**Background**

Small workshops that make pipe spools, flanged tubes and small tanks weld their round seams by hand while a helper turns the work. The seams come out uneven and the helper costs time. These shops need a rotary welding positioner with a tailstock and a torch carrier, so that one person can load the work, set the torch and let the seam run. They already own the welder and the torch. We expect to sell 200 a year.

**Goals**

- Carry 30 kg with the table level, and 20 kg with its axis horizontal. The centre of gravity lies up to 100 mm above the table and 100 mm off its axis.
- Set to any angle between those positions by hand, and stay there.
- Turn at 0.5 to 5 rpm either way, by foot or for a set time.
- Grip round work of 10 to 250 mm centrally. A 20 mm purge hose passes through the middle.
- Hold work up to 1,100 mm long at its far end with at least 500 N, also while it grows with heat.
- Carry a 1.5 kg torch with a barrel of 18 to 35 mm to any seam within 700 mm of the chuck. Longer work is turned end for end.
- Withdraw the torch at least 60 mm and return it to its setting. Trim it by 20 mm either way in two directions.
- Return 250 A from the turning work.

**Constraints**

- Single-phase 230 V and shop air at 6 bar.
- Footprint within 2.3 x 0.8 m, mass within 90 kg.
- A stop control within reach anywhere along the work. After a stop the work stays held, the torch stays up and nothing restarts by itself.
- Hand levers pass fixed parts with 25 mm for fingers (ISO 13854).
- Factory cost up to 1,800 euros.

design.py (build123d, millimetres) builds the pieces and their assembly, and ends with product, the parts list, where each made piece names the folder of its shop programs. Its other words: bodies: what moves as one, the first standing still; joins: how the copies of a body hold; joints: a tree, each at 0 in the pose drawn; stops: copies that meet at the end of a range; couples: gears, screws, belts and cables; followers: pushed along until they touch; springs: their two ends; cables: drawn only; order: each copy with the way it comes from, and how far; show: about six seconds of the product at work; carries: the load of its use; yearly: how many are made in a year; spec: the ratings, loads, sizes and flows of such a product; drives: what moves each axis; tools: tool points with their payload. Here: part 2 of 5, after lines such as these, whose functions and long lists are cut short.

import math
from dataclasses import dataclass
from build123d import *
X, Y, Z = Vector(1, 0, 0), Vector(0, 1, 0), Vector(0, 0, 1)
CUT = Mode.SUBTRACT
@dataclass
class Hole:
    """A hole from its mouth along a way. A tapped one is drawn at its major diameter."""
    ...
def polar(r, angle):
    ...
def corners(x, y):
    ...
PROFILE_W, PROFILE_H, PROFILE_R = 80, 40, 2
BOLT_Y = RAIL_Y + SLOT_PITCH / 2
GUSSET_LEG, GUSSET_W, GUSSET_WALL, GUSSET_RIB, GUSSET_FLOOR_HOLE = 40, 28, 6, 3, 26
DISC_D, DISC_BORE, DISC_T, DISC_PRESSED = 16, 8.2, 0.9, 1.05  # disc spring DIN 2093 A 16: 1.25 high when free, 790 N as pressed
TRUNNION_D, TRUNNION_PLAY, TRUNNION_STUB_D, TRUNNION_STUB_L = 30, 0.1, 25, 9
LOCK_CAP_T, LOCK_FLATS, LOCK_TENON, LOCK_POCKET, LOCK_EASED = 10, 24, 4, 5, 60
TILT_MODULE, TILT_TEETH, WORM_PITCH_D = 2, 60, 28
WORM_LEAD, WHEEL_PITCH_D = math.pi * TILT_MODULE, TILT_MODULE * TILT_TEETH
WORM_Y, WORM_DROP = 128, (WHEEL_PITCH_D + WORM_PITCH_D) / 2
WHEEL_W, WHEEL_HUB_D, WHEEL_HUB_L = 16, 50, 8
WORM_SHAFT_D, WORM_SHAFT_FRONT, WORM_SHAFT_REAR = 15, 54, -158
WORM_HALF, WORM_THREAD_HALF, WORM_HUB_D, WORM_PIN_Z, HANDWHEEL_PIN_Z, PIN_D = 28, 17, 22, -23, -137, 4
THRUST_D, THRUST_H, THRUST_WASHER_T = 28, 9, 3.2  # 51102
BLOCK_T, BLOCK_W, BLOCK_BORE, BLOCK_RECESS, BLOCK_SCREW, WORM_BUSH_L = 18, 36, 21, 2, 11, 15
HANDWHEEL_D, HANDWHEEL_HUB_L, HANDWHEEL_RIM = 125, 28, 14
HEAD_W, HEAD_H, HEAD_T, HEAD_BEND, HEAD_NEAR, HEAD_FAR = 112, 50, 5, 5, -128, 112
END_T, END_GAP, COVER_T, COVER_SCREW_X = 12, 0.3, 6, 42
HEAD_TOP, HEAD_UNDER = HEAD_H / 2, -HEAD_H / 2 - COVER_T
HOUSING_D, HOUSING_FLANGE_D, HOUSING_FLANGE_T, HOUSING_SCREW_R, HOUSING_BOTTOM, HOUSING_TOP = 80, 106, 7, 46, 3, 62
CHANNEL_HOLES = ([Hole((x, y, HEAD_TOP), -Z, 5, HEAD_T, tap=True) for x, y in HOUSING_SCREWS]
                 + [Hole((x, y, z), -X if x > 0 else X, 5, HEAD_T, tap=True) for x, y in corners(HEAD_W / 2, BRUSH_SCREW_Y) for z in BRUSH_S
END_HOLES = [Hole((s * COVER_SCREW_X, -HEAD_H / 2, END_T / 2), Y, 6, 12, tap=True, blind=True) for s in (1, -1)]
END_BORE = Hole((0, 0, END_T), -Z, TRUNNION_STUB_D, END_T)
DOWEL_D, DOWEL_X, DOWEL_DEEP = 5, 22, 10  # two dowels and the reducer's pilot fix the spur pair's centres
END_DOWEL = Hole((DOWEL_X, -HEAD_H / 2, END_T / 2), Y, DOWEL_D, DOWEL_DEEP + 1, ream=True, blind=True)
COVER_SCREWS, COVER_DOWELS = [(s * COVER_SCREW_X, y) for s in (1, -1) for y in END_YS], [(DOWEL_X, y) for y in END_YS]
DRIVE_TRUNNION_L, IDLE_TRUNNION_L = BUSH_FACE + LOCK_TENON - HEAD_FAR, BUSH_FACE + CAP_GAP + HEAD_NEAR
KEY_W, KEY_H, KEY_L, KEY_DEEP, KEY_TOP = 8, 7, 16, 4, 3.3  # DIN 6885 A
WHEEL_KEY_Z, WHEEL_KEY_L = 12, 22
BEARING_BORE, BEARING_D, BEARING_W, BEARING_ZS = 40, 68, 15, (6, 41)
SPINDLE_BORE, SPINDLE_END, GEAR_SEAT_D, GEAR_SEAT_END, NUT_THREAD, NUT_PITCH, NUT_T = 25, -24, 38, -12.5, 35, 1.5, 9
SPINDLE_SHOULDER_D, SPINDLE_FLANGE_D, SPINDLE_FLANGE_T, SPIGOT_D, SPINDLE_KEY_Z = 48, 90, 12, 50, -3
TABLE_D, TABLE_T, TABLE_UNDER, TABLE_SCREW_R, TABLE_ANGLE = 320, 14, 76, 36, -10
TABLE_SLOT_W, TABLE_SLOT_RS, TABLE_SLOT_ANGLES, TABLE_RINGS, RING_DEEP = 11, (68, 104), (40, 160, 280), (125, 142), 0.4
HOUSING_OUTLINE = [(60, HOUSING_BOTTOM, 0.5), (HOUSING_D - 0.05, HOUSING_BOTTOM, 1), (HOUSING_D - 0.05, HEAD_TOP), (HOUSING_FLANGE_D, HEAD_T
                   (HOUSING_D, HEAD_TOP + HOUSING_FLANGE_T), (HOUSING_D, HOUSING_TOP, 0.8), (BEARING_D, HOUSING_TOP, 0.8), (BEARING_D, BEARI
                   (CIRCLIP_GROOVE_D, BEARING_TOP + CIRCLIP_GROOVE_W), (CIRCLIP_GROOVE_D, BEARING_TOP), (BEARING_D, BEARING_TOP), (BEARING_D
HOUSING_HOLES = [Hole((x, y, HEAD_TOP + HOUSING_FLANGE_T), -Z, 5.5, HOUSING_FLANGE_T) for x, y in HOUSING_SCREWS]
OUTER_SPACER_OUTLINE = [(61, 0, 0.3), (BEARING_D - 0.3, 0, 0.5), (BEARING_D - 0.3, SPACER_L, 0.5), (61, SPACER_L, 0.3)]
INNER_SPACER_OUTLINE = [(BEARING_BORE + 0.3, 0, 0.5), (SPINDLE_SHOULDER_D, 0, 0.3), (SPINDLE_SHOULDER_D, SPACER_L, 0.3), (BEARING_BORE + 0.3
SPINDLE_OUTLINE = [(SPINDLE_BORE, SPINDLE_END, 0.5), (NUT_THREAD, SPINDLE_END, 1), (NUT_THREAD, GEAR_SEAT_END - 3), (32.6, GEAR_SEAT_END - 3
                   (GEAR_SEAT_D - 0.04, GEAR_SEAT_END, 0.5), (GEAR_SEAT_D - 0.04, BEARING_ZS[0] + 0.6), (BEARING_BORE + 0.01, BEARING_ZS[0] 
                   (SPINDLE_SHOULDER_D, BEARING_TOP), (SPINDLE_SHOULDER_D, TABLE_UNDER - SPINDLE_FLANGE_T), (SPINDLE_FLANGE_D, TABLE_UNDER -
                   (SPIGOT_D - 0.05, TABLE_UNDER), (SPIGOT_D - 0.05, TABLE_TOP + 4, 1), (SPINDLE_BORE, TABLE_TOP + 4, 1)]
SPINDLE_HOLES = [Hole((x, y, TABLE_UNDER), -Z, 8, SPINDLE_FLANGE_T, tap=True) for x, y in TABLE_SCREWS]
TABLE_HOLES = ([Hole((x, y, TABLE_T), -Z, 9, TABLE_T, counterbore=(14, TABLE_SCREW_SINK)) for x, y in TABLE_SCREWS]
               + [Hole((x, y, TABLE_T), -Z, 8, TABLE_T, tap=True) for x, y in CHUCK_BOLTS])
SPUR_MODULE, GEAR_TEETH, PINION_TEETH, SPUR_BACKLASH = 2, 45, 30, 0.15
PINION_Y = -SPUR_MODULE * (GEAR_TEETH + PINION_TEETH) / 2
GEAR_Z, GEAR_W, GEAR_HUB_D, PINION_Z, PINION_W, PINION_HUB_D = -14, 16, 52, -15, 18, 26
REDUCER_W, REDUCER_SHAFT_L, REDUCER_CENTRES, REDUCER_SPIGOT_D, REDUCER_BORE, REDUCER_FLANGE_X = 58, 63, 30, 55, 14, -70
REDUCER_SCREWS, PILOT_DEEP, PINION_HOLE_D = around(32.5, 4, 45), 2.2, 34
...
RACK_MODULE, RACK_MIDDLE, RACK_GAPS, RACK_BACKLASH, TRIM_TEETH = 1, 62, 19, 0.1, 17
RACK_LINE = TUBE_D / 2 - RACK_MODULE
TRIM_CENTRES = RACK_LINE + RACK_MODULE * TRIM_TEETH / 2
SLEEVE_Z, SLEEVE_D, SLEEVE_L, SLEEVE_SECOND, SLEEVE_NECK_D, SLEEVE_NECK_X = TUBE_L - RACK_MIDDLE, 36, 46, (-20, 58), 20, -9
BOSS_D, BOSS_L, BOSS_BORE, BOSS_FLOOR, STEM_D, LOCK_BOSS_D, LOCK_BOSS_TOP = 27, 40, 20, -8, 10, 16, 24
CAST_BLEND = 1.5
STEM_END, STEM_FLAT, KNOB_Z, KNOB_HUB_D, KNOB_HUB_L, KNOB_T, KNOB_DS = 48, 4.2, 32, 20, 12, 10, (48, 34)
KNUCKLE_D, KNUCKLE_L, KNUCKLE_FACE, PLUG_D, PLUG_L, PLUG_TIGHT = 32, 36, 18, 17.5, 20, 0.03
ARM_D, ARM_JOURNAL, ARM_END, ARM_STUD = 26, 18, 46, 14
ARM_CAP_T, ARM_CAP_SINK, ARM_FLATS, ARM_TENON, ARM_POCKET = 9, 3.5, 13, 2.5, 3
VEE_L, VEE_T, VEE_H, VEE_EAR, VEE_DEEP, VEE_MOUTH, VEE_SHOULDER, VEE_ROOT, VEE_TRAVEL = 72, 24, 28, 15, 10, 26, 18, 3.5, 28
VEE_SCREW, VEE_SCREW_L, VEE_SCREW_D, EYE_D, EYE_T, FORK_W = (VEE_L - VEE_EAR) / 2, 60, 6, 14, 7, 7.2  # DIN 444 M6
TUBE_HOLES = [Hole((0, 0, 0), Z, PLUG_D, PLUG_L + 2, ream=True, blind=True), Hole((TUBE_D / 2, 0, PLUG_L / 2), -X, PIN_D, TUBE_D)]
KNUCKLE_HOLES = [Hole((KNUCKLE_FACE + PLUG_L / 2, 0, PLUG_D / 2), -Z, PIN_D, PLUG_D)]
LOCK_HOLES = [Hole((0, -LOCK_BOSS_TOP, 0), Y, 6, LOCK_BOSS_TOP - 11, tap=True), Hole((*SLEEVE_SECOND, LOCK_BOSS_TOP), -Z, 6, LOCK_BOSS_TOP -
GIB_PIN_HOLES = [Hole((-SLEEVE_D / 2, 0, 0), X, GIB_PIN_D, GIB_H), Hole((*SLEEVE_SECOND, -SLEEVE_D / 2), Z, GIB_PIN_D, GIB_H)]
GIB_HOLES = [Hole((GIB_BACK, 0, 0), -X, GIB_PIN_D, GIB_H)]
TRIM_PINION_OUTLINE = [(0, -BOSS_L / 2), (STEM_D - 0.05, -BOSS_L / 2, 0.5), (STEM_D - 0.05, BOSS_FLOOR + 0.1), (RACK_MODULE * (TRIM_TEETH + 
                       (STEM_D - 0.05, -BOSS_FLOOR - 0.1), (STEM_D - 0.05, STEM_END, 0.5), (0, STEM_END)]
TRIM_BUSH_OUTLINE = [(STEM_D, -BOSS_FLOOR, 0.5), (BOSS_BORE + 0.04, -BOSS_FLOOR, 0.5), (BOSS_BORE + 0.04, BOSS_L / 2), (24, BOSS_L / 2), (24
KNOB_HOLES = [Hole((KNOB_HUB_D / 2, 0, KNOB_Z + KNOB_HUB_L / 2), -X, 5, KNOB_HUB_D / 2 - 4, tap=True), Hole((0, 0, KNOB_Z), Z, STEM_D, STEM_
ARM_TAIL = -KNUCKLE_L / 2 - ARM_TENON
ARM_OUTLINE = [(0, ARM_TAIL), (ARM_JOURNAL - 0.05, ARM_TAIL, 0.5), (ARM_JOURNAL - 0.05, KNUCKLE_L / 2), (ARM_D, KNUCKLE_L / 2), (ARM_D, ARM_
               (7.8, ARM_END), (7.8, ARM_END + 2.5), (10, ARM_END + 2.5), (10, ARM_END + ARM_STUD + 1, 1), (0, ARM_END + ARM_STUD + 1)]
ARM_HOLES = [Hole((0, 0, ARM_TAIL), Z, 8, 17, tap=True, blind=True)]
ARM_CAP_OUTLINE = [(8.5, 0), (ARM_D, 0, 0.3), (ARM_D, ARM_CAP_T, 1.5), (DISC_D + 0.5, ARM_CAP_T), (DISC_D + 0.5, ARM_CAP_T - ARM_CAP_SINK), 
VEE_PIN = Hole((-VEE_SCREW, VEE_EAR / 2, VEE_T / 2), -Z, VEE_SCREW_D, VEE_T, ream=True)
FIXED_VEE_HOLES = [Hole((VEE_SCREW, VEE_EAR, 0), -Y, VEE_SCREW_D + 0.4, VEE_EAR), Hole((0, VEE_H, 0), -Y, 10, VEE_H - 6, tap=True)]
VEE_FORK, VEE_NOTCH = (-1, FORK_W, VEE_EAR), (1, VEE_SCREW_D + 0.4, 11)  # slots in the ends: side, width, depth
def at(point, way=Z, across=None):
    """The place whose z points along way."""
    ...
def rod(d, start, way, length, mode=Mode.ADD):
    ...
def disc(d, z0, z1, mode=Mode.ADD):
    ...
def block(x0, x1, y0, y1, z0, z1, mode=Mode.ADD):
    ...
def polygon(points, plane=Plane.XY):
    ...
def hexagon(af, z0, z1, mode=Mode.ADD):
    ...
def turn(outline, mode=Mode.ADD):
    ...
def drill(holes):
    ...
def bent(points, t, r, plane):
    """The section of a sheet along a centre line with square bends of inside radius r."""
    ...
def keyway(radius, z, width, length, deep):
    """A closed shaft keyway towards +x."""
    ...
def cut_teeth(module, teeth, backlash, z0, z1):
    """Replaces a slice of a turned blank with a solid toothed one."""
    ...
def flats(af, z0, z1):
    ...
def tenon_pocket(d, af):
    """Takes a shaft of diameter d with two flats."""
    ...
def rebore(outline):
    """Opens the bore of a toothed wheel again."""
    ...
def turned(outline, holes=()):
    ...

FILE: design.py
# ---------------------------------------------------------------- head

def make_head_channel():
    side, top = (HEAD_W - HEAD_T) / 2, HEAD_TOP - HEAD_T / 2
    with BuildPart() as channel:
        section = bent([(-side, -HEAD_H / 2), (-side, top), (side, top), (side, -HEAD_H / 2)], HEAD_T, HEAD_BEND, Plane.XZ.offset(-HEAD_NEAR))
        extrude(section, HEAD_FAR - HEAD_NEAR, dir=Y)
        disc(HOUSING_D, 0, HEAD_TOP, CUT)
        drill(CHANNEL_HOLES)
    return channel.part


def make_head_end():
    half = HEAD_W / 2 - HEAD_T - END_GAP
    with BuildPart() as end:
        block(-half, half, -HEAD_H / 2, HEAD_TOP - HEAD_T, 0, END_T)
        fillet(end.edges().filter_by(Axis.Z).group_by(Axis.Y)[-1], HEAD_BEND + 1)
        drill([END_BORE, END_DOWEL, *END_HOLES])
    return end.part


def trunnion_outline(length):
    """The journals are finished in line once the head is welded."""
    journal, stub = TRUNNION_D - TRUNNION_PLAY, TRUNNION_STUB_D - 0.1
    return [(0, -TRUNNION_STUB_L), (stub, -TRUNNION_STUB_L, 1), (stub, 0), (journal, 0), (journal, length, 1), (0, length)]


def trunnion_holes(length):
    return [Hole((0, 0, length), -Z, 8, 17, tap=True, blind=True)]


def make_idle_trunnion():
    return turned(trunnion_outline(IDLE_TRUNNION_L), trunnion_holes(IDLE_TRUNNION_L))


def make_drive_trunnion():
    with BuildPart() as trunnion:
        turn(trunnion_outline(DRIVE_TRUNNION_L))
        drill(trunnion_holes(DRIVE_TRUNNION_L))
        keyway(TRUNNION_D / 2, WHEEL_KEY_Z, KEY_W, WHEEL_KEY_L, KEY_DEEP)
        flats(LOCK_FLATS - TENON_PLAY, DRIVE_TRUNNION_L - LOCK_POCKET, DRIVE_TRUNNION_L)
    return trunnion.part


def make_head_cover():
    with BuildPart() as cover:
        with BuildSketch():
            with Locations((0, (HEAD_NEAR + HEAD_FAR) / 2)):
                RectangleRounded(HEAD_W, HEAD_FAR - HEAD_NEAR, 2)
            Circle(SPINDLE_BORE / 2 + 1, mode=CUT)
            with Locations((0, PINION_Y)):
                Circle(PINION_HOLE_D / 2, mode=CUT)
        extrude(amount=COVER_T)
        rod(REDUCER_SPIGOT_D, (0, PINION_Y, 0), Z, PILOT_DEEP, CUT)
        drill(COVER_HOLES + COVER_DOWEL_HOLES)
    return cover.part


COVER_HOLES = [Hole((x, y, 0), Z, d, COVER_T) for d, spots in ((6.6, COVER_SCREWS), (6.4, [(x, PINION_Y + y) for x, y in REDUCER_SCREWS])) for x, y in spots]
COVER_DOWEL_HOLES = [Hole((x, y, 0), Z, DOWEL_D, COVER_T, ream=True) for x, y in COVER_DOWELS]


def make_bearing_housing():
    return turned(HOUSING_OUTLINE, HOUSING_HOLES)


def make_outer_spacer():
    return turned(OUTER_SPACER_OUTLINE)


def make_inner_spacer():
    return turned(INNER_SPACER_OUTLINE)


def make_spindle():
    with BuildPart() as spindle:
        turn(SPINDLE_OUTLINE)
        drill(SPINDLE_HOLES)
        keyway(GEAR_SEAT_D / 2, SPINDLE_KEY_Z, KEY_W, KEY_L, KEY_DEEP)
    return spindle.part


def make_spindle_gear():
    with BuildPart() as gear:
        turn(GEAR_OUTLINE)
        cut_teeth(SPUR_MODULE, GEAR_TEETH, SPUR_BACKLASH, GEAR_Z, GEAR_Z + GEAR_W)
        rebore(GEAR_OUTLINE)
        block(0, GEAR_SEAT_D / 2 + KEY_TOP, -KEY_W / 2, KEY_W / 2, GEAR_Z, BEARING_ZS[0], CUT)
    return gear.part


def make_pinion():
    with BuildPart() as pinion:
        turn(PINION_OUTLINE)
        cut_teeth(SPUR_MODULE, PINION_TEETH, SPUR_BACKLASH, PINION_Z, PINION_TOP)
        rebore(PINION_OUTLINE)
        block(0, REDUCER_BORE / 2 + PINION_KEY_TOP, -PINION_KEY_W / 2, PINION_KEY_W / 2, PINION_HUB_Z, PINION_TOP, CUT)
    return pinion.part


def make_pinion_shaft():
    with BuildPart() as shaft:
        turn(PINION_SHAFT_OUTLINE)
        keyway(REDUCER_BORE / 2, PINION_KEY_Z, PINION_KEY_W, PINION_KEY_L, PINION_KEY_DEEP)
    return shaft.part


def make_table():
    with BuildPart() as table:
        turn([(SPIGOT_D, 0, 0.5), (TABLE_D, 0, 0.5), (TABLE_D, TABLE_T, 0.5), (SPIGOT_D, TABLE_T)])
        for r in TABLE_RINGS:  # centring rings
            turn([(2 * r, TABLE_T - RING_DEEP), (2 * (r + RING_DEEP), TABLE_T), (2 * (r - RING_DEEP), TABLE_T)], CUT)
        with BuildSketch():
            for angle in TABLE_SLOT_ANGLES:
                with Locations(polar(sum(TABLE_SLOT_RS) / 2, angle)):
                    SlotCenterToCenter(TABLE_SLOT_RS[1] - TABLE_SLOT_RS[0], TABLE_SLOT_W, rotation=angle)
        extrude(amount=TABLE_T, mode=CUT)
        drill(TABLE_HOLES)
    return table.part


# The brush holder's pieces lie with x across the bed, y along the spindle and z out of the head's back.

def make_brush_insulator():
    with BuildPart() as plate:
        block(-INSULATOR_YS[1], -INSULATOR_YS[0], *INSULATOR_ZS, 0, INSULATOR_T)
        fillet(plate.edges().filter_by(Axis.Z), 3)
        drill(INSULATOR_HOLES)
    return plate.part


def make_brush_base():
    t = HOLDER_T
    with BuildPart() as base:
        extrude(bent([(INSULATOR_ZS[1], t / 2), (HOLDER_SEAT_Z + t / 2, t / 2), (HOLDER_SEAT_Z + t / 2, HOLDER_SEAT_L)], t, t, Plane.YZ), HOLDER_W / 2, both=True)
        for s in (1, -1):
            rod(4.5, (s * STRAP_SCREW, STRAP_Z, 0), Z, t, CUT)
        rod(6.4, (0, HOLDER_SEAT_Z, BRUSH_RISE), Y, t, CUT)
    return base.part


def make_brush_strap():
    t = HOLDER_T
    side, top = (BRUSH_W + BRUSH_PLAY + t) / 2, BRUSH_T + BRUSH_PLAY + t / 2
    half = [(HOLDER_W / 2, t / 2), (side, t / 2), (side, top)]
    with BuildPart() as strap:
        extrude(bent(half + [(-x, z) for x, z in half[::-1]], t, t, Plane.XZ), STRAP_L / 2, both=True)
        for s in (1, -1):
            rod(4.5, (s * STRAP_SCREW, 0, 0), Z, t, CUT)
    return strap.part


def make_brush_spring():
    return turned([(SPRING_D - 2 * SPRING_WIRE, 0), (SPRING_D, 0), (SPRING_D, SPRING_L), (SPRING_D - 2 * SPRING_WIRE, SPRING_L)])


# ---------------------------------------------------------------- chuck

def chuck_rib():
    """Along +x, blended into the chuck's face."""
    side, blend_top = CHUCK_RIB_W / 2 + CHUCK_RIB_BLEND, CHUCK_FACE + CHUCK_RIB_BLEND
    with BuildPart(mode=Mode.PRIVATE) as rib:
        block(0, CHUCK_D, -side, side, CHUCK_FACE, blend_top)
        block(0, CHUCK_D, -CHUCK_RIB_W / 2, CHUCK_RIB_W / 2, CHUCK_FACE, CHUCK_RIB_TOP)
        for s in (1, -1):
            rod(2 * CHUCK_RIB_BLEND, (0, s * side, blend_top), X, CHUCK_D, CUT)
    return rib.part


def make_chuck_body():
    with BuildPart() as body:
        turn(CHUCK_OUTLINE)
        with BuildPart(mode=CUT):
            disc(CHUCK_D + 2, CHUCK_FACE, CHUCK_RIB_TOP)
            add([Rot(0, 0, angle) * chuck_rib() for angle in JAW_ANGLES], mode=CUT)
        for width, z0, z1 in ((JAW_W, SCROLL_FLOOR, CHUCK_RIB_TOP), (JAW_FOOT_W, CHUCK_UNDER, JAW_FOOT_TOP)):  # T-slots
            with BuildSketch(Plane.XY.offset(z0)):
                with PolarLocations(CHUCK_D / 2, len(JAW_ANGLES)):
                    Rectangle(CHUCK_D - 20, width)
            extrude(amount=z1 - z0, mode=CUT)
        drill(CHUCK_HOLES + CHUCK_BACK_HOLES)
    return body.part


def make_scroll_retainer():
    return turned(RETAINER_OUTLINE, RETAINER_HOLES)


def scroll_ridge():
    """The spiral, as tangent arcs of 60 degrees about the corners of a hexagon."""
    step = SCROLL_PITCH / 6
    arcs = [(Vector(polar(step, 60 * k + 120)), SCROLL_START + step * (k + 0.5), 60 * k) for k in range(6 * SCROLL_TURNS)]
    edges = [Edge.make_three_point_arc(*(centre + polar(r + s * SCROLL_RIDGE / 2, a + b) for b in (0, 30, 60))) for centre, r, a in arcs for s in (-1, 1)]
    for (centre, r, a), turned_by, out in ((arcs[0], 0, -90), (arcs[-1], 60, 90)):
        edges.append(Edge.make_three_point_arc(*(centre + polar(r, a + turned_by) + polar(SCROLL_RIDGE / 2, a + turned_by + b) for b in (0, out, 180))))
    return Face(Wire.combine(edges)[0])


def make_scroll():
    with BuildPart() as scroll:
        turn(SCROLL_OUTLINE)
        disc(SCROLL_D, SCROLL_FLOOR, SCROLL_TOP, CUT)
        extrude(Pos(0, 0, SCROLL_FLOOR) * scroll_ridge(), SCROLL_TOP - SCROLL_FLOOR, dir=Z)
        block(-SCROLL_D, SCROLL_D, -LEVER_SLOT_W / 2, LEVER_SLOT_W / 2, SKIRT_BOTTOM, SCROLL_BOTTOM, CUT)
        drill(SCROLL_HOLES)
    return scroll.part


def jaw_teeth(angle):
    """Crescent-shaped teeth: the outer flank suits the scroll's tightest turn, the inner flank its widest."""
    first = SCROLL_START + SCROLL_PITCH * ((angle - SCROLL_ANGLE) / 360 + 0.5)
    spots = [r for k in range(-6, 6) if TOOTH_SPAN[0] < (r := first + k * SCROLL_PITCH) < TOOTH_SPAN[1]]
    lean = SCROLL_PITCH / math.pi / sum(TOOTH_RADII)
    with BuildSketch(mode=Mode.PRIVATE) as tooth:
        Rectangle(2 * TOOTH_T, JAW_W - JAW_PLAY)
        for flank, r, mode in ((TOOTH_T / 2, TOOTH_RADII[0], Mode.INTERSECT), (-TOOTH_T / 2, TOOTH_RADII[1], CUT)):
            with Locations((flank - r, lean * r)):
                Circle(r, mode=mode)
    return [Pos(r, 0) * tooth.sketch.face() for r in spots]


def jaw_plan(width, tip, end, bevel=0):
    """A nose of 120 degrees; a bevel leaves a gripping land at the other end too."""
    side = (width - JAW_PLAY) / 2
    half = [(tip, JAW_LAND / 2), (tip + (side - JAW_LAND / 2) / math.sqrt(3), side), (end - bevel, side)] + [(end, JAW_LAND / 2)] * bool(bevel)
    return polygon(half + [(x, -y) for x, y in half[::-1]])


def jaw(angle):
    """A base jaw, with its teeth phased for its slot."""
    tenon, side = (TENON_W - TENON_PLAY) / 2, (JAW_W - JAW_PLAY) / 2
    with BuildPart() as piece:
        for width, top in ((JAW_FOOT_W, JAW_FOOT_TOP - JAW_PLAY / 2), (JAW_W, JAW_SEAT)):
            extrude(Pos(0, 0, JAW_BOTTOM) * jaw_plan(width, JAW_TIP + JAW_SET_BACK, JAW_END), top - JAW_BOTTOM, dir=Z)
        block(TENON_R - tenon, TENON_R + tenon, -side, side, JAW_SEAT, JAW_SEAT + TENON_H)
        extrude([Pos(0, 0, JAW_BOTTOM) * tooth for tooth in jaw_teeth(angle)], TOOTH_DEEP, dir=-Z)
        drill(JAW_HOLES)
    return piece.part


def make_top_jaw():
    with BuildPart() as piece:
        for end, top in ((JAW_END, JAW_LOW), (JAW_STEP, JAW_HIGH)):
            extrude(Pos(0, 0, JAW_SEAT) * jaw_plan(JAW_W, JAW_TIP, end, JAW_BEVEL), top - JAW_SEAT, dir=Z)
        block(TENON_R - TENON_W / 2, TENON_R + TENON_W / 2, -JAW_W, JAW_W, JAW_SEAT, JAW_SEAT + TENON_SLOT, CUT)
        drill(TOP_JAW_HOLES)
    return piece.part


def make_first_jaw():
    return jaw(JAW_ANGLES[0])


def make_second_jaw():
    return jaw(JAW_ANGLES[1])


def make_third_jaw():
    return jaw(JAW_ANGLES[2])


def make_chuck_lever():
    with BuildPart() as lever:
        block(*LEVER_RS, -LEVER_W / 2, LEVER_W / 2, 0, LEVER_T)
        fillet(lever.edges().filter_by(Axis.Z), 3)
        drill(LEVER_HOLES)
    return lever.part


# ---------------------------------------------------------------- control box

PANEL_SCREW_XS = (PANEL_SCREW_IN - PANEL_X, PANEL_X - PANEL_SCREW_IN)
SIDE_SCREWS = [(x, BOX_H / 2 + z) for x in PANEL_SCREW_XS for z in PANEL_SCREW_ZS]
HANDLE_SCREWS = (-HANDLE_SPAN / 2, HANDLE_SPAN / 2)
LOUVRES = [(s * LOUVRE_X, LOUVRE_Z + k * LOUVRE_PITCH) for s in (-1, 1) for k in range(LOUVRE_ROWS)]
SUPPLY_SPOTS = [(SUPPLY_AT[0] + x, SUPPLY_AT[1] + z) for x, z in SUPPLY_SCREWS]
STANDOFF_SPOTS = [(BOARD_AT[0] + x, BOARD_AT[1] + y) for x, y in BOARD_SCREWS]
DIAL_ANGLES = [90 + DIAL_SWEEP * (k / (DIAL_TICKS - 1) - 0.5) for k in range(DIAL_TICKS)]


def make_box_chassis():
    t = BOX_T
    with BuildPart() as chassis:
        extrude(bent([(-t / 2, BOX_H - t), (-t / 2, t / 2), (t - BOX_W, t / 2)], t, t, Plane.YZ), BOX_L / 2, both=True)
        for d, spots in ((9, BOX_STUDS), (4, SIDE_SCREWS), (4.5, SUPPLY_SPOTS)):
            for x, z in spots:
                rod(d, (x, 0, z), -Y, t, CUT)
        for d, spots in ((4, [(x, -BOX_W / 2) for x in PANEL_SCREW_XS]), (4.2, STANDOFF_SPOTS), (4.5, [BOX_EARTH])):
            for x, y in spots:
                rod(d, (x, y, 0), Z, t, CUT)
    return chassis.part


def louvre():
    """A hood on y = 0 that stands out to -y and opens downward."""
    a, b = LOUVRE_L / 2, LOUVRE_W / 2
    with BuildPart(mode=Mode.PRIVATE) as hood:
        extrude(polygon([(0, -b), (0, b), (-LOUVRE_H, -b)], Plane.YZ), a, both=True)
        extrude(polygon([(-a, 0), (a, 0), (a - LOUVRE_H, -LOUVRE_H), (LOUVRE_H - a, -LOUVRE_H)]), b, both=True, mode=Mode.INTERSECT)
    return hood.part


def make_box_cover():
    t, hood = BOX_T, louvre()
    with BuildPart() as cover:
        extrude(bent([(0, BOX_H - t / 2), (t / 2 - BOX_W, BOX_H - t / 2), (t / 2 - BOX_W, 0)], t, t, Plane.YZ), BOX_L / 2, both=True)
        for y, mode in ((-BOX_W, Mode.ADD), (t - BOX_W, CUT)):
            with Locations(*((x, y, z) for x, z in LOUVRES)):
                add(hood, mode=mode)
        for x, z in SIDE_SCREWS:
            rod(4, (x, -BOX_W, z), Y, t, CUT)
        for d, xs in ((4, PANEL_SCREW_XS), (6.5, HANDLE_SCREWS)):
            for x in xs:
                rod(d, (x, -BOX_W / 2, BOX_H), -Z, t, CUT)
    return cover.part


def panel(rounds, window_at, window):
    """A tray with its face on z = 0 and four flanges behind."""
    t, a, b = BOX_T, PANEL_W / 2, PANEL_H / 2
    with BuildPart() as tray:
        for plane, half, other in ((Plane.XZ, a, b), (Plane.YZ, b, a)):
            line = [(t / 2 - half, -PANEL_FLANGE), (t / 2 - half, -t / 2), (half - t / 2, -t / 2), (half - t / 2, -PANEL_FLANGE)]
            extrude(bent(line, t, t, plane), other - 3 * t, both=True)
        for y in PANEL_SCREW_ZS:
            rod(TAPPING_PILOT, (-a, y, -PANEL_SCREW_IN), X, PANEL_W, CUT)
        rod(TAPPING_PILOT, (0, -b, -PANEL_SCREW_IN), Y, PANEL_H, CUT)
        with BuildSketch():
            for d, spot in rounds:
                with Locations(spot):
                    Circle(d / 2)
            with Locations(window_at):
                Rectangle(*window)
        extrude(amount=-t, mode=CUT)
    return tray.part


def make_front_panel():
    with BuildPart() as front:
        add(panel([(16.2, LAMP_AT), (16.2, BUTTON_AT), (8.2, KNOB_AT), *((12.2, spot) for spot in TOGGLES_AT)], TIMER_AT, (TIMER_CUT, TIMER_CUT)))
        with BuildSketch():  # speed dial
            for angle in DIAL_ANGLES:
                with Locations(Vector(KNOB_AT) + polar(sum(DIAL_RS) / 2, angle)):
                    Rectangle(DIAL_RS[1] - DIAL_RS[0], TICK_W, rotation=angle)
        extrude(amount=-TICK_DEEP, mode=CUT)
    return front.part


INLET_SCREWS = [(INLET_AT[0] + s * INLET_SCREW, INLET_AT[1]) for s in (1, -1)]
DUMP_SPOTS = [Vector(DUMP_AT) + Vector(spot).rotate(Axis.Z, DUMP_ANGLE) for spot in DUMP_SCREWS]


def make_rear_panel():
    return panel([(12.2, GLAND_AT), *((20.2, spot) for spot in SOCKETS_AT), *((4.5, spot) for spot in DUMP_SPOTS), *((TAPPING_PILOT, spot) for spot in INLET_SCREWS)], INLET_AT, INLET_CUT)


def make_speed_board():
    with BuildPart() as board:
        with BuildSketch():
            Rectangle(*BOARD_SIZE)
            with Locations(*BOARD_SCREWS):
                Circle(1.6, mode=CUT)
        extrude(amount=BOARD_T)
    return board.part


# ---------------------------------------------------------------- tailstock

TAIL_BOLTS = [(TAIL_BASE_X + x, y) for x, y in corners(TAIL_BOLT_X, BOLT_Y)]


def flange_place(side, spot):
    """On the outside of a pedestal flange: z out of it, y up it."""
    x, z = spot
    out = Vector(0, side * math.cos(PEDESTAL_LEAN), math.sin(PEDESTAL_LEAN))
    return at((x, side * (PEDESTAL_HALF[0] - z * math.tan(PEDESTAL_LEAN)), z), out, -side * X)


def point(place, *p):
    return (place * Pos(*p)).position


def heading(place, way):
    return point(place, *way) - place.position


PEDESTAL_HOLES = [Hole(tuple(point(place, x, y, 0)), heading(place, -Z), 4, PEDESTAL_T, tap=True)
                  for place, screws in ((flange_place(-1, TAIL_VALVE_AT), VALVE_SCREWS), (flange_place(1, TAIL_REGULATOR_AT), REGULATOR_SCREWS)) for x, y in screws]


def make_tailstock_base():
    with BuildPart() as base:
        with BuildSketch():
            with Locations((TAIL_BASE_X, 0)):
                RectangleRounded(TAIL_BASE_W, TAIL_BASE_L, 4)
            with Locations(*((x, math.copysign(TAIL_SLOT_Y, y)) for x, y in TAIL_BOLTS)):
                SlotOverall(TAIL_SLOT[1], TAIL_SLOT[0], rotation=90, mode=CUT)
        extrude(amount=-TAIL_BASE_T)
    return base.part

def make_pedestal():
    over, slope = 20, math.tan(PEDESTAL_LEAN)
    with BuildPart() as pedestal:
        for inset, mode in ((0, Mode.ADD), (PEDESTAL_T, CUT)):
            half = [(PEDESTAL_HALF[0] - z * slope - inset / math.cos(PEDESTAL_LEAN), z) for z in (-over, PEDESTAL_H + over)]
            with BuildPart(mode=mode) as wedge:
                extrude(polygon(half + [(-y, z) for y, z in half[::-1]], Plane.YZ.offset(inset)), 2 * PEDESTAL_DEEP[0], dir=X)
                fillet(wedge.edges().group_by(Axis.X)[0].sort_by(SortBy.LENGTH)[-2:], PEDESTAL_BEND + PEDESTAL_T - inset)
        side = [(-1, 0), (PEDESTAL_DEEP[0], 0), (PEDESTAL_DEEP[1], PEDESTAL_H), (-1, PEDESTAL_H)]
        extrude(polygon(side, Plane.XZ), 2 * PEDESTAL_HALF[0], both=True, mode=Mode.INTERSECT)
        drill([PEDESTAL_NOSE_HOLE, *PEDESTAL_HOLES])
    return pedestal.part


PEDESTAL_NOSE_HOLE = Hole((0, 0, TAIL_AXIS), X, RAM.nose + 0.5, PEDESTAL_T)


def make_centre_cone():
    return turned(CONE_OUTLINE)


def make_centre_stub():
    return turned(STUB_OUTLINE, STUB_HOLES)


# ---------------------------------------------------------------- torch slide and holder

def make_valve_plate():
    with BuildPart() as plate:
        block(*VALVE_PLATE_XS, *VALVE_PLATE_YS, 0, VALVE_PLATE_T)
        fillet(plate.edges().filter_by(Axis.Z), 5)
        for x, y in VALVE_PLATE_BOLTS:
            rod(9, (x, y, 0), Z, VALVE_PLATE_T, CUT)
        drill(VALVE_PLATE_HOLES)
    return plate.part


def make_torch_plate():
    t, a = PLATE_T, PLATE_L / 2
    with BuildPart() as plate:
        extrude(bent([(-a, t / 2), (a - t / 2, t / 2), (a - t / 2, PLATE_FLANGE)], t, PLATE_BEND, Plane.XZ), PLATE_W / 2, both=True)
        with BuildSketch():
            with Locations(*corners(PLATE_SLOT_X, PLATE_SLOT_Y)):
                SlotOverall(PLATE_SLOT[1], PLATE_SLOT[0])
            with Locations(PLATE_SCREWS[1]):
                Circle(PLATE_SLOT[0] / 2)
        extrude(amount=t, mode=CUT)
        rod(FEED.nose + 1.2, (a, 0, FEED_Z), -X, t, CUT)  # the cylinder finds its place on the slide before its nut is tightened
        drill(PLATE_HOLES + SPARE_HOLES)
    return plate.part


SPARE_HOLES = [Hole((x, y, PLATE_T), -Z, PLATE_SPARE_D, PLATE_T) for x, y in PLATE_SPARES] + [Hole((PLATE_L / 2, y, z), -X, PLATE_SPARE_D, PLATE_T) for y, z in FLANGE_SPARES]


def make_slide_block():
    with BuildPart() as slide:
        block(*SLIDE_XS, -SLIDE_W / 2, SLIDE_W / 2, 0, SLIDE_T)
        fillet(slide.edges().filter_by(Axis.Z), 4)
        turn([(0, 0), (TUBE_D, 0), (TUBE_D, SLIDE_T - 0.5), (TUBE_D + 1, SLIDE_T), (0, SLIDE_T)], CUT)
        drill(SLIDE_HOLES + SLIDE_SIDE_HOLES)
    return slide.part


def tube_keyway():
    """On the tube's -y side, open at its far end."""
    with BuildSketch(Plane.XZ.offset(KEYWAY_FLOOR), mode=Mode.PRIVATE) as slot:
        with Locations((0, KEYWAY_START + TUBE_L / 2)):
            SlotOverall(TUBE_L, GIB_W + GIB_PLAY, rotation=90)
    return slot.sketch


def make_rack_tube():
    flank, middle = math.tan(math.radians(20)), (math.pi * RACK_MODULE / 2 + RACK_BACKLASH) / 2
    half = [(RACK_LINE + rise, middle + rise * flank) for rise in (-1.25 * RACK_MODULE, 1.2 * RACK_MODULE)]
    gap = polygon(half + [(x, -z) for x, z in half[::-1]], Plane.XZ).face()
    with BuildPart() as tube:
        disc(TUBE_GROUND, 0, TUBE_L)
        disc(TUBE_D - 2 * TUBE_WALL, 0, TUBE_L, CUT)
        extrude([Pos(0, 0, RACK_MIDDLE + (k - RACK_GAPS // 2) * math.pi * RACK_MODULE) * gap for k in range(RACK_GAPS)], TUBE_D / 2, both=True, mode=CUT)
        extrude(tube_keyway(), GIB_H, mode=CUT)
    return tube.part


def make_reach_tube():
    with BuildPart() as tube:
        add(make_rack_tube())
        drill(TUBE_HOLES)
    return tube.part


# Each sleeve has a tube along z and a pinion along x, towards its knob.
SLEEVES = [Location(), at((*SLEEVE_SECOND, 0), X, -Z)]
GIB_SEATS = [SLEEVES[0] * Rot(0, 0, 180), SLEEVES[1]]  # x towards the key


def blend(casting):
    """Rounds the seams where a casting's barrels meet."""
    fillet(casting.edges().filter_by(lambda e: e.geom_type not in (GeomType.LINE, GeomType.CIRCLE)), CAST_BLEND)


def cross_sleeve_casting():
    with BuildPart(mode=Mode.PRIVATE) as casting:
        for place in SLEEVES:
            add(place * turned([(0, -SLEEVE_L / 2), (SLEEVE_D, -SLEEVE_L / 2, 1.5), (SLEEVE_D, SLEEVE_L / 2, 1.5), (0, SLEEVE_L / 2)]))
            rod(BOSS_D, point(place, -BOSS_L / 2, TRIM_CENTRES, 0), heading(place, X), BOSS_L)
        rod(SLEEVE_NECK_D, (SLEEVE_NECK_X, TRIM_CENTRES + 2, 0), Y, SLEEVE_SECOND[1] - TRIM_CENTRES - 10)
        for hole in LOCK_HOLES:
            rod(LOCK_BOSS_D, hole.at, hole.way, LOCK_BOSS_TOP - 10)
        blend(casting)
    return casting.part


def make_cross_sleeve():
    with BuildPart() as sleeve:
        add(cross_sleeve_casting())
        for place in SLEEVES:
            way = heading(place, X)
            rod(TUBE_D, point(place, 0, 0, -SLEEVE_L / 2), heading(place, Z), SLEEVE_L, CUT)
            rod(BOSS_BORE, point(place, BOSS_FLOOR, TRIM_CENTRES, 0), way, BOSS_L / 2 - BOSS_FLOOR, CUT)
            rod(STEM_D, point(place, -BOSS_L / 2, TRIM_CENTRES, 0), way, BOSS_L, CUT)
        with Locations(*GIB_SEATS):
            Box(GIB_BACK, GIB_W, SLEEVE_L, align=(Align.MIN, Align.CENTER, Align.CENTER), mode=CUT)
        drill(LOCK_HOLES + GIB_PIN_HOLES)
    return sleeve.part


def make_trim_key():
    half = (GIB_W + GIB_TIGHT) / 2
    with BuildPart() as key:
        block(GIB_BACK - GIB_H, GIB_BACK, -half, half, -GIB_L / 2, GIB_L / 2)
        chamfer(key.edges().filter_by(Axis.X), 0.5)
        drill(GIB_HOLES)
    return key.part


def make_trim_pinion():
    with BuildPart() as pinion:
        turn(TRIM_PINION_OUTLINE)
        cut_teeth(RACK_MODULE, TRIM_TEETH, RACK_BACKLASH, BOSS_FLOOR + 0.1, -BOSS_FLOOR - 0.1)
        block(STEM_FLAT, STEM_D, -STEM_D, STEM_D, KNOB_Z + 1, STEM_END, CUT)
    return pinion.part


def make_trim_bush():
    return turned(TRIM_BUSH_OUTLINE)


def knob_outline(d):
    neck = KNOB_Z + KNOB_HUB_L
    return [(0, KNOB_Z), (KNOB_HUB_D, KNOB_Z, 0.5), (KNOB_HUB_D, neck), (d, neck, 1), (d, neck + KNOB_T, 1), (0, neck + KNOB_T)]


def make_large_knob():
    return turned(knob_outline(KNOB_DS[0]), KNOB_HOLES)


def make_small_knob():
    return turned(knob_outline(KNOB_DS[1]), KNOB_HOLES)


def knuckle_casting(plug_d):
    with BuildPart(mode=Mode.PRIVATE) as casting:
        turn([(0, -KNUCKLE_L / 2), (KNUCKLE_D, -KNUCKLE_L / 2, 1.5), (KNUCKLE_D, KNUCKLE_L / 2, 1.5), (0, KNUCKLE_L / 2)])
        plug = [(0, 0), (TUBE_D, 0), (TUBE_D, KNUCKLE_FACE), (plug_d, KNUCKLE_FACE), (plug_d, KNUCKLE_FACE + PLUG_L, 0.5), (0, KNUCKLE_FACE + PLUG_L)]
        add(at((0, 0, 0), X, Z) * turned(plug))
        blend(casting)
    return casting.part


def make_knuckle():
    with BuildPart() as knuckle:
        add(knuckle_casting(PLUG_D + PLUG_TIGHT))
        disc(ARM_JOURNAL, -KNUCKLE_L / 2, KNUCKLE_L / 2, CUT)
        drill(KNUCKLE_HOLES)
    return knuckle.part


def make_torch_arm():
    with BuildPart() as arm:
        turn(ARM_OUTLINE)
        flats(ARM_FLATS - TENON_PLAY, ARM_TAIL, ARM_TAIL + ARM_POCKET)
        drill(ARM_HOLES)
    return arm.part


def make_arm_cap():
    with BuildPart() as cap:
        turn(ARM_CAP_OUTLINE)
        extrude(tenon_pocket(ARM_JOURNAL, ARM_FLATS), ARM_POCKET, mode=CUT)
    return cap.part


def vee_outline():
    """The forked end, at -x, is rounded about its pin."""
    half = [(VEE_MOUTH / 2, 0), (VEE_L / 2, 0), (VEE_L / 2, VEE_EAR), (VEE_SHOULDER, VEE_EAR), (ARM_D / 2, VEE_H)]
    with BuildSketch(mode=Mode.PRIVATE) as outline:
        add(polygon([(0, VEE_DEEP)] + half + [(-x, y) for x, y in half[::-1]]))
        fillet(outline.vertices().filter_by(lambda v: abs(v.X) < 1), VEE_ROOT)
        fillet(outline.vertices().filter_by(lambda v: abs(abs(v.X) - VEE_SHOULDER) < 0.1), VEE_ROOT)
        fillet(outline.vertices().group_by(Axis.X)[0].sort_by(Axis.Y)[0], VEE_EAR / 2)
    return outline.sketch


def vee(slots, holes=()):
    with BuildPart() as clamp:
        extrude(vee_outline(), VEE_T / 2, both=True)
        for side, width, deep in slots:
            block(side * VEE_L / 2, side * (VEE_L / 2 - deep), 0, VEE_H, -width / 2, width / 2, CUT)
        drill([VEE_PIN, *holes])
    return clamp.part


def make_fixed_vee():
    return vee([VEE_FORK], FIXED_VEE_HOLES)


def make_loose_vee():
    return vee([VEE_FORK, VEE_NOTCH])


# ---------------------------------------------------------------- bought fasteners

SOCKET_HEADS = {4: (7, 3), 5: (8.5, 4), 6: (10, 5), 8: (13, 6)}  # ISO 4762: head, key
PAN_HEADS = {3: (5.6, 2.4), 3.5: (6.6, 2.9), 4: (8, 3.1)}


def make_socket_screw(d, length):
    head, key = SOCKET_HEADS[d]
    with BuildPart() as screw:
        turn([(0, -length), (d, -length, 0.5), (d, 0), (head, 0), (head, d, d / 12), (0, d)])
        hexagon(key, 0.45 * d, d, CUT)
    return screw.part


def make_pan_screw(d, length, pointed=False):
    head, high = PAN_HEADS[d]
    tip = [(0.7, -length), (d, 2.8 - length)] if pointed else [(d, -length, 0.4)]
    with BuildPart() as screw:
        turn([(0, -length), *tip, (d, 0), (head, 0), (head, high / 2), (0.62 * head, high), (0, high)])
        for a, b in ((0.25 * head, 0.4), (0.4, 0.25 * head)):
            block(-a, a, -b, b, high / 2, high, CUT)
    return screw.part


def make_countersunk_screw(d, length):
    with BuildPart() as screw:
        turn([(0, -length), (d, -length, 0.5), (d, -0.62 * d), (2.24 * d, 0), (0, 0)])
        hexagon(round(0.6 * d), -0.44 * d, 0, CUT)
    return screw.part


def make_button_screw():
    with BuildPart() as screw:
        turn([(0, -20), (8, -20, 0.6), (8, 0), (14, 0), (14, 0.7), (12.5, 1.9), (9.6, 3.3), (5.8, 4.4), (0, 4.4)])
        hexagon(5, 1.8, 4.4, CUT)
    return screw.part


def make_hexagon_bolt():
    with BuildPart() as bolt:
        turn([(0, -RETURN_BOLT_L), (10, -RETURN_BOLT_L, 0.6), (10, 0), (0, 0)])
        hexagon(16, 0, 6.4)
    return bolt.part


def make_set_screw(d, length):
    with BuildPart() as screw:
        turn([(0, -length), (d, -length, 0.6), (d, 0), (0, 0)])
        hexagon(d / 2, -0.45 * d, 0, CUT)
    return screw.part


def make_tommy_screw():
    with BuildPart() as screw:
        turn([(0, -16), (6, -16, 0.5), (6, 0), (11, 0), (11, 5, 1), (8, 5), (8, 16, 1), (0, 16)])
        rod(4, (-16, 0, 11), X, 32)
    return screw.part


def make_eye_bolt():
    with BuildPart() as bolt:
        turn([(0, 0), (VEE_SCREW_D, 0), (VEE_SCREW_D, VEE_SCREW_L, 0.5), (0, VEE_SCREW_L)])
        rod(EYE_D, (-EYE_T / 2, 0, 0), X, EYE_T)
        rod(VEE_SCREW_D + 0.04, (-EYE_T / 2, 0, 0), X, EYE_T, CUT)
    return bolt.part


def make_knurled_nut():
    return turned([(6, 0), (12, 0), (12, 7.8), (24, 7.8, 0.5), (24, 13.8, 0.5), (6, 13.8)])


def make_dowel(d, length):
    return turned([(0, 0), (d, 0, d / 10), (d, length, d / 10), (0, length)])


def make_disc_spring(high):
    """Its outer edge stands on z = 0."""
    return turned([(DISC_BORE, high - DISC_T), (DISC_D, 0), (DISC_D, DISC_T), (DISC_BORE, high)])


def make_nut(d, af, high):
    with BuildPart() as nut:
        hexagon(af, 0, high)
        turn([(d, 0), (1.2 * af, 0, min(af / 12, high / 3)), (1.2 * af, high, min(af / 12, high / 3)), (d, high)], Mode.INTERSECT)
    return nut.part


def make_locking_nut():
    with BuildPart() as nut:
        add(make_nut(10, 16, 8.4))
        turn([(10, 8.4), (15, 8.4), (15, 11.4, 1.1), (10, 11.4)])
    return nut.part


def make_weld_stud():
    return turned([(0, 0), (5.5, 0), (5.5, STUD_FLANGE_T), (4, STUD_FLANGE_T), (4, 10, 0.4), (0, 10)])


def make_ring(bore, d, high):
    return turned([(bore, 0), (d, 0), (d, high), (bore, high)])


def make_race(bore, d, high, edge):
    """One ring of a ball bearing; its edge is broken at the diameter that seats."""
    return turned([(bore, 0, edge[0]), (d, 0, edge[1]), (d, high, edge[1]), (bore, high, edge[0])])


def make_circlip(groove, inside, t):
    with BuildPart() as clip:
        turn([(inside, 0), (groove, 0), (groove, t), (inside, t)])
        block(0, groove, -groove / 14, groove / 14, 0, t, CUT)
    return clip.part


def make_key(w, h, length):
    with BuildPart() as key:
        with BuildSketch(Plane.YZ):
            SlotOverall(length, w, rotation=90)
        extrude(amount=h)
    return key.part


def make_slot_nut():
    half = [(3.9, 1.2), (3.9, 0), (6.75, 0), (6.75, -4), (4.35, -6.4)]
    with BuildPart() as nut:
        extrude(polygon(half + [(-y, z) for y, z in half[::-1]], Plane.YZ.offset(-8)), 22, dir=X)
        disc(8, -7, 2, CUT)
    return nut.part


def make_corner_bracket():
    leg, wall, half = GUSSET_LEG, GUSSET_WALL, GUSSET_W / 2
    with BuildPart() as bracket:
        extrude(polygon([(0, 0), (leg, 0), (leg, wall), (wall, leg), (0, leg)], Plane.XZ), half, both=True)
        block(wall, leg, GUSSET_RIB - half, half - GUSSET_RIB, wall, leg, CUT)
        rod(8.5, (GUSSET_FLOOR_HOLE, 0, 0), Z, wall, CUT)
        rod(8.5, (0, 0, PROFILE_H / 2), X, wall, CUT)
    return bracket.part


def make_spindle_nut():
    with BuildPart() as nut:
        turn([(NUT_THREAD, 0), (52, 0, 1.5), (52, NUT_T, 0.5), (NUT_THREAD, NUT_T)])
        with PolarLocations(26, 4):
            Box(4, 5, 2 * NUT_T, mode=CUT)
    return nut.part


def make_worm_bush():
    """At its nominal sizes: it is sold oversize for an H7 bore."""
    return make_race(WORM_SHAFT_D, BLOCK_BORE, WORM_BUSH_L, (0.4, 0.4))


def make_thrust_race():
    """The shaft washer with the caged balls."""
    back = THRUST_H - THRUST_WASHER_T
    return turned([(17, THRUST_WASHER_T), (26, THRUST_WASHER_T), (26, back), (THRUST_D - 0.2, back), (THRUST_D - 0.2, THRUST_H, 0.3), (WORM_SHAFT_D, THRUST_H, 0.3), (WORM_SHAFT_D, back), (17, back)])


def wheel_gap(z):
    """The tooth gap on +x that the worm's thread rolls out of the plane z."""
    wheel, worm, slope, twist = WHEEL_PITCH_D / 2, WORM_PITCH_D / 2, math.tan(math.radians(20)), WORM_LEAD / math.tau
    outside, root, flanks = -1.6 * TILT_MODULE, math.sqrt((worm + 1.25 * TILT_MODULE) ** 2 - z ** 2) - worm, []
    for s in (-1, 1):
        flanks.append([])
        for deep in (outside, (outside + root) / 2, root):
            r = math.hypot(worm + deep, z)
            along = s * (WORM_LEAD / 4 - (r - worm) * slope) + twist * math.asin(z / r)
            touch = deep / (s * slope * (worm + deep) / r + twist * z / r ** 2)
            angle = math.degrees(math.atan2(touch, wheel - deep) - (touch - along) / wheel)
            flanks[-1].append((*polar(wheel - deep if deep == root else math.hypot(touch, wheel - deep), angle), z))
    first, second = flanks
    return Wire([Edge.make_three_point_arc(*first), Edge.make_line(first[-1], second[-1]), Edge.make_three_point_arc(*second[::-1]), Edge.make_line(second[0], first[0])])


def make_tilt_wheel():
    """Its middle plane is z = 0."""
    half, outside = WHEEL_W / 2, WHEEL_PITCH_D + 3 * TILT_MODULE
    gap = Solid.make_loft([wheel_gap(k * (half + 0.2) / 2) for k in range(-2, 3)])
    with BuildPart() as wheel:
        turn([(TRUNNION_D, -half - WHEEL_HUB_L, 0.8), (WHEEL_HUB_D, -half - WHEEL_HUB_L, 0.5), (WHEEL_HUB_D, -half), (outside, -half), (outside, half), (TRUNNION_D, half, 0.8)])
        Torus(WORM_DROP, WORM_PITCH_D / 2 - TILT_MODULE, mode=CUT)  # throat
        with PolarLocations(0, TILT_TEETH, 180 / TILT_TEETH):
            add(gap, mode=CUT)
        block(0, TRUNNION_D / 2 + KEY_TOP, -KEY_W / 2, KEY_W / 2, -half - WHEEL_HUB_L, half, CUT)
    return wheel.part


def make_handwheel():
    inner, outer = HANDWHEEL_D - 2 * HANDWHEEL_RIM, HANDWHEEL_D
    r, rim_z = (inner + outer) / 4, WORM_SHAFT_REAR + 8
    with BuildPart() as wheel:
        turn([(d, rim_z + s * HANDWHEEL_RIM / 2) for d, s in ((inner, -1), (outer, -1), (outer, 1), (inner, 1))])
        fillet(wheel.edges().filter_by(GeomType.CIRCLE), 6)
        with PolarLocations(r / 2, 3, 60), Locations((0, 0, rim_z)):
            Box(r - 2, 12, 6)
        disc(30, WORM_SHAFT_REAR, WORM_SHAFT_REAR + HANDWHEEL_HUB_L)
        add(at((r, 0, rim_z), -Z) * turned([(0, 0), (10, 0), (10, 10), (14, 12), (20, 52), (16, 62), (0, 62)]))
        disc(WORM_SHAFT_D, WORM_SHAFT_REAR, 0, CUT)
        rod(PIN_D, (0, -20, HANDWHEEL_PIN_Z), Y, 40, CUT)
    return wheel.part


# ---------------------------------------------------------------- bought drive units

REDUCER_HOLES = ([Hole((x, y, REDUCER_W / 2), -Z, 6, 12, tap=True) for x, y in REDUCER_SCREWS]
                 + [Hole((REDUCER_FLANGE_X, REDUCER_CENTRES + y, z), X, 6, 8, tap=True) for y, z in MOTOR_SCREWS])


def make_reducer_case():
    worm, face = REDUCER_CENTRES, REDUCER_W / 2
    with BuildPart() as case:
        block(-40, 40, -40, 57, 1.5 - face, face - 1.5)
        for z in range(-18, 19, 9):  # cooling fins
            block(36, 40, -29, 46, z - 3.3, z + 3.3, CUT)
            block(-29, 29, -40, -37, z - 3.3, z + 3.3, CUT)
            block(-29, 29, 48, 57, z - 3.3, z + 3.3, CUT)
        disc(75, -face, face)
        disc(REDUCER_SPIGOT_D - 0.04, -face - 2, face + 2)
        rod(44, (-40, worm, 0), -X, 16)
        rod(80, (-56, worm, 0), -X, 6)
        with BuildSketch(Plane.YZ.offset(REDUCER_FLANGE_X)):
            with Locations((worm, 0)):
                RectangleRounded(MOTOR_FRAME, MOTOR_FRAME, 7)
        extrude(amount=8)
        disc(25.2, -face - 2, face + 2, CUT)
        disc(46, -8, 8, CUT)
        rod(20.2, (REDUCER_FLANGE_X, worm, 0), X, 104, CUT)
        drill(REDUCER_HOLES)
    return case.part


def make_reducer_wheel():
    half = REDUCER_SHAFT_L / 2
    with BuildPart() as wheel:
        turn([(REDUCER_BORE, -half), (25, -half), (25, -7), (44, -7), (44, 7), (25, 7), (25, half), (REDUCER_BORE, half)])
        block(0, REDUCER_BORE / 2 + PINION_KEY_TOP, -PINION_KEY_W / 2, PINION_KEY_W / 2, -half, half, CUT)
    return wheel.part


def make_reducer_worm():
    with BuildPart() as worm:
        turn([(0, -103.5), (20, -103.5), (20, -95), (15, -95), (15, -45), (20, -45), (20, -2), (12, -2), (12, -28), (0, -28)])
        block(0, 7.8, -2, 2, -28, -2, CUT)
    return worm.part


def square_frame(z0, z1):
    with BuildSketch(Plane.XY.offset(z0), mode=Mode.PRIVATE) as frame:
        RectangleRounded(MOTOR_FRAME, MOTOR_FRAME, 7)
        with Locations(*MOTOR_SCREWS):
            Circle(3.3, mode=CUT)
    extrude(frame.sketch, z1 - z0, dir=Z)


def make_gearhead_case():
    with BuildPart() as case:
        square_frame(0, GEARHEAD_L)
        disc(12.2, 0, GEARHEAD_L, CUT)
        disc(70, 12, GEARHEAD_L - 6, CUT)
    return case.part


def make_gearhead_shaft():
    with BuildPart() as shaft:
        turn([(0, -26), (12, -26, 0.5), (12, 13), (64, 13), (64, 30), (0, 30)])
        keyway(6, -14, 4, 18, 2.5)
    return shaft.part


MOTOR_LEAD = (0, -MOTOR_D / 2 - 14, GEARHEAD_L + 30)


def make_motor_stator():
    z0, z1 = GEARHEAD_L, GEARHEAD_L + MOTOR_L
    with BuildPart() as stator:
        square_frame(z0, z0 + MOTOR_FLANGE_T)
        turn([(0, z0), (MOTOR_D, z0), (MOTOR_D, z1 - 24), (MOTOR_D + 2, z1 - 24), (MOTOR_D + 2, z1, 3), (0, z1)])
        rod(16, (-MOTOR_D / 2 - 4, 0, z1 - 13), X, MOTOR_D + 8)  # brush caps
        rod(18, MOTOR_LEAD, Y, 20)
        disc(10.2, z0, z1 - 3, CUT)
        disc(52, z0 + 12, z1 - 12, CUT)
    return stator.part


def make_motor_rotor():
    z0, z1 = GEARHEAD_L, GEARHEAD_L + MOTOR_L
    return turned([(0, 30.3), (10, 30.3), (10, z0 + 14), (51, z0 + 14), (51, z1 - 28), (28, z1 - 28), (28, z1 - 14), (10, z1 - 14), (10, z1 - 4), (0, z1 - 4)])


def make_brush():
    with BuildPart() as brush:
        block(-BRUSH_W / 2, BRUSH_W / 2, BRUSH_BOTTOM, TABLE_UNDER, -BRUSH_T / 2, BRUSH_T / 2)
        chamfer(brush.edges().filter_by(Axis.Y), 1.5)
        rod(SPRING_D + 0.6, (0, BRUSH_BOTTOM, 0), Y, BRUSH_POCKET, CUT)
    return brush.part


def make_cable_lug(bore, palm, t, reach, barrel, high):
    with BuildPart() as lug:
        disc(palm, 0, t)
        block(-barrel / 2, barrel / 2, -reach, 0, 0, t)
        rod(barrel, (0, -reach, 0), Z, high)
        disc(bore, 0, t, CUT)
    return lug.part


def make_guide_rail():
    half = [(7.5, 0), (7.5, 5), (5.5, 7), (5.5, 9.5), (7.5, 11.5), (7.5, GUIDE_SIZE)]
    with BuildPart() as rail:
        extrude(polygon(half + [(-y, z) for y, z in half[::-1]], Plane.YZ), GUIDE_L / 2, both=True)
        drill([Hole((x - GUIDE_X, 0, GUIDE_SIZE), -Z, 4.5, GUIDE_SIZE, counterbore=(7.5, GUIDE_SINK)) for x in GUIDE_SCREWS])
    return rail.part


CARRIAGE_HOLES = [Hole((x, y, GUIDE_H), -Z, 4, 6, tap=True) for x, y in CARRIAGE_SCREWS]


def make_guide_carriage():
    half = [(7.55, 0), (7.55, 5.05), (5.55, 7.05), (5.55, 9.45), (7.55, 11.45), (7.55, GUIDE_SIZE + 0.3)]
    with BuildPart() as carriage:
        block(-19.7, 19.7, -17, 17, 4.3, GUIDE_H)
        block(-30.7, 30.7, -16.5, 16.5, 4.3, GUIDE_H - 1)
        extrude(polygon(half + [(-y, z) for y, z in half[::-1]], Plane.YZ), 40, both=True, mode=CUT)
        drill(CARRIAGE_HOLES)
    return carriage.part


# ---------------------------------------------------------------- bought air parts

def port(place, size):
    return Hole(tuple(place.position), heading(place, -Z), size[0], PORT_DEEP + 1, tap=True, fine=size[1])


def cylinder_ports(c):
    return [at((0, c.barrel / 2 + 0.5, z), Y, -Z) for z in (-c.cap / 2, c.cap / 2 - c.length)]


def make_cylinder_head(c):
    with BuildPart() as cap:
        turn([(c.rod + 0.2, -c.cap), (c.barrel + 1, -c.cap, 0.5), (c.barrel + 1, 0, 1.5), (c.nose, 0), (c.nose, c.nose_l, 1), (c.rod + 0.2, c.nose_l)])
        drill([port(cylinder_ports(c)[0], G18)])
    return cap.part


def make_cylinder_barrel(c):
    return turned([(c.bore, c.cap - c.length), (c.barrel, c.cap - c.length), (c.barrel, -c.cap), (c.bore, -c.cap)])


def make_cylinder_end(c):
    tail = -c.length - 28
    with BuildPart() as cap:
        turn([(0, tail), (c.nose + 4, tail, 1.5), (c.nose + 4, -c.length), (c.barrel + 1, -c.length, 1), (c.barrel + 1, c.cap - c.length, 0.5), (0, c.cap - c.length)])
        for s in (1, -1):
            block(s * c.nose / 3, s * c.nose, -c.nose, c.nose, tail, -c.length - 4, CUT)
        rod(c.thread, (-c.nose, 0, tail + 12), X, 2 * c.nose, CUT)
        drill([port(cylinder_ports(c)[1], G18)])
    return cap.part


def make_piston_rod(c):
    back, front, shoulder = c.cap - c.length, -c.cap - c.stroke, c.tip - ROD_THREAD_L
    return turned([(0, back), (c.bore - 0.2, back), (c.bore - 0.2, front), (c.rod, front), (c.rod, shoulder), (c.thread, shoulder), (c.thread, c.tip, 0.7), (0, c.tip)])


def fitting_base(size, af, high):
    disc(size[0], -PORT_DEEP, 0)
    hexagon(af, 0, high)


def make_push_in_fitting(length):
    with BuildPart() as fitting:
        fitting_base(G14, 14, 9)
        turn([(0, 9), (11, 9), (11, length - 3), (9, length - 3), (9, length - 1.5), (12, length - 1.5), (12, length), (0, length)])
        disc(AIR_TUBE + 0.1, -PORT_DEEP, length, CUT)
    return fitting.part


def make_push_in_branch():
    with BuildPart() as branch:
        fitting_base(G14, 14, 6)
        with BuildSketch(Plane.XY.offset(6)):
            SlotCenterToCenter(BRANCH_PITCH, 12, rotation=90)
        extrude(amount=BRANCH_L - 6)
        disc(8, -PORT_DEEP, 14, CUT)
        for s in (1, -1):
            rod(AIR_TUBE + 0.1, (0, s * BRANCH_PITCH / 2, 10), Z, BRANCH_L, CUT)
    return branch.part


def make_cable_tie():
    """Round two tubes that lie side by side along z."""
    edge = TIE_PITCH
    with BuildPart() as tie:
        with BuildSketch():
            SlotOverall(2 * (edge + TIE_T), edge + 2 * TIE_T)
            with Locations((edge + 9, 0)):
                Rectangle(18, TIE_T)
            SlotOverall(2 * edge, edge, mode=CUT)
        extrude(amount=TIE_W / 2, both=True)
        block(edge + TIE_T / 2, edge + 4, -2.5, 2.5, -2.3, 2.3)
    return tie.part


def make_push_in_elbow():
    with BuildPart() as elbow:
        fitting_base(G14, 14, 5)
        disc(13, 5, ELBOW_RISE + 7)
        rod(12, (0, 0, ELBOW_RISE), X, ELBOW_L)
        disc(5, -PORT_DEEP, ELBOW_RISE + 1, CUT)
        rod(AIR_TUBE + 0.1, (0, 0, ELBOW_RISE), X, ELBOW_L, CUT)
    return elbow.part


def make_throttle_stem():
    with BuildPart() as stem:
        fitting_base(G18, 12, 5)
        turn([(0, 5), (9, 5), (9, 23), (4, 23), (4, 27), (9, 27, 0.5), (9, 33, 1), (0, 33)])
        hexagon(11, ELBOW_RISE + 7, 24)
        disc(4, -PORT_DEEP, ELBOW_RISE + 2, CUT)
        rod(3, (0, 0, ELBOW_RISE), X, 5, CUT)
    return stem.part


def make_throttle_elbow():
    with BuildPart() as elbow:
        disc(14, 5, ELBOW_RISE + 7)
        rod(12, (0, 0, ELBOW_RISE), X, ELBOW_L)
        disc(9, 5, ELBOW_RISE + 7, CUT)
        rod(AIR_TUBE + 0.1, (0, 0, ELBOW_RISE), X, ELBOW_L, CUT)
    return elbow.part


def make_silencer():
    with BuildPart() as silencer:
        fitting_base(G18, 12, 4)
        turn([(0, 4), (10, 4), (7, 9), (0, 9)])
    return silencer.part


VALVE_OUTLETS = [at((VALVE_W / 2, s * VALVE_OUTLET, VALVE_T / 2), X) for s in (1, -1)]
VALVE_SUPPLY = at((-VALVE_W / 2, 0, VALVE_T / 2), -X)
VALVE_EXHAUSTS = [at((-VALVE_W / 2, s * VALVE_EXHAUST, VALVE_T / 2), -X) for s in (1, -1)]
VALVE_PORTS = [port(p, G14) for p in (*VALVE_OUTLETS, VALVE_SUPPLY)] + [port(p, G18) for p in VALVE_EXHAUSTS]
REGULATOR_OUT, REGULATOR_IN = (at((s * REGULATOR_W / 2, 0, REGULATOR_RISE), s * X, -Y) for s in (1, -1))
REGULATOR_PORTS = [port(p, G14) for p in (REGULATOR_OUT, REGULATOR_IN)]
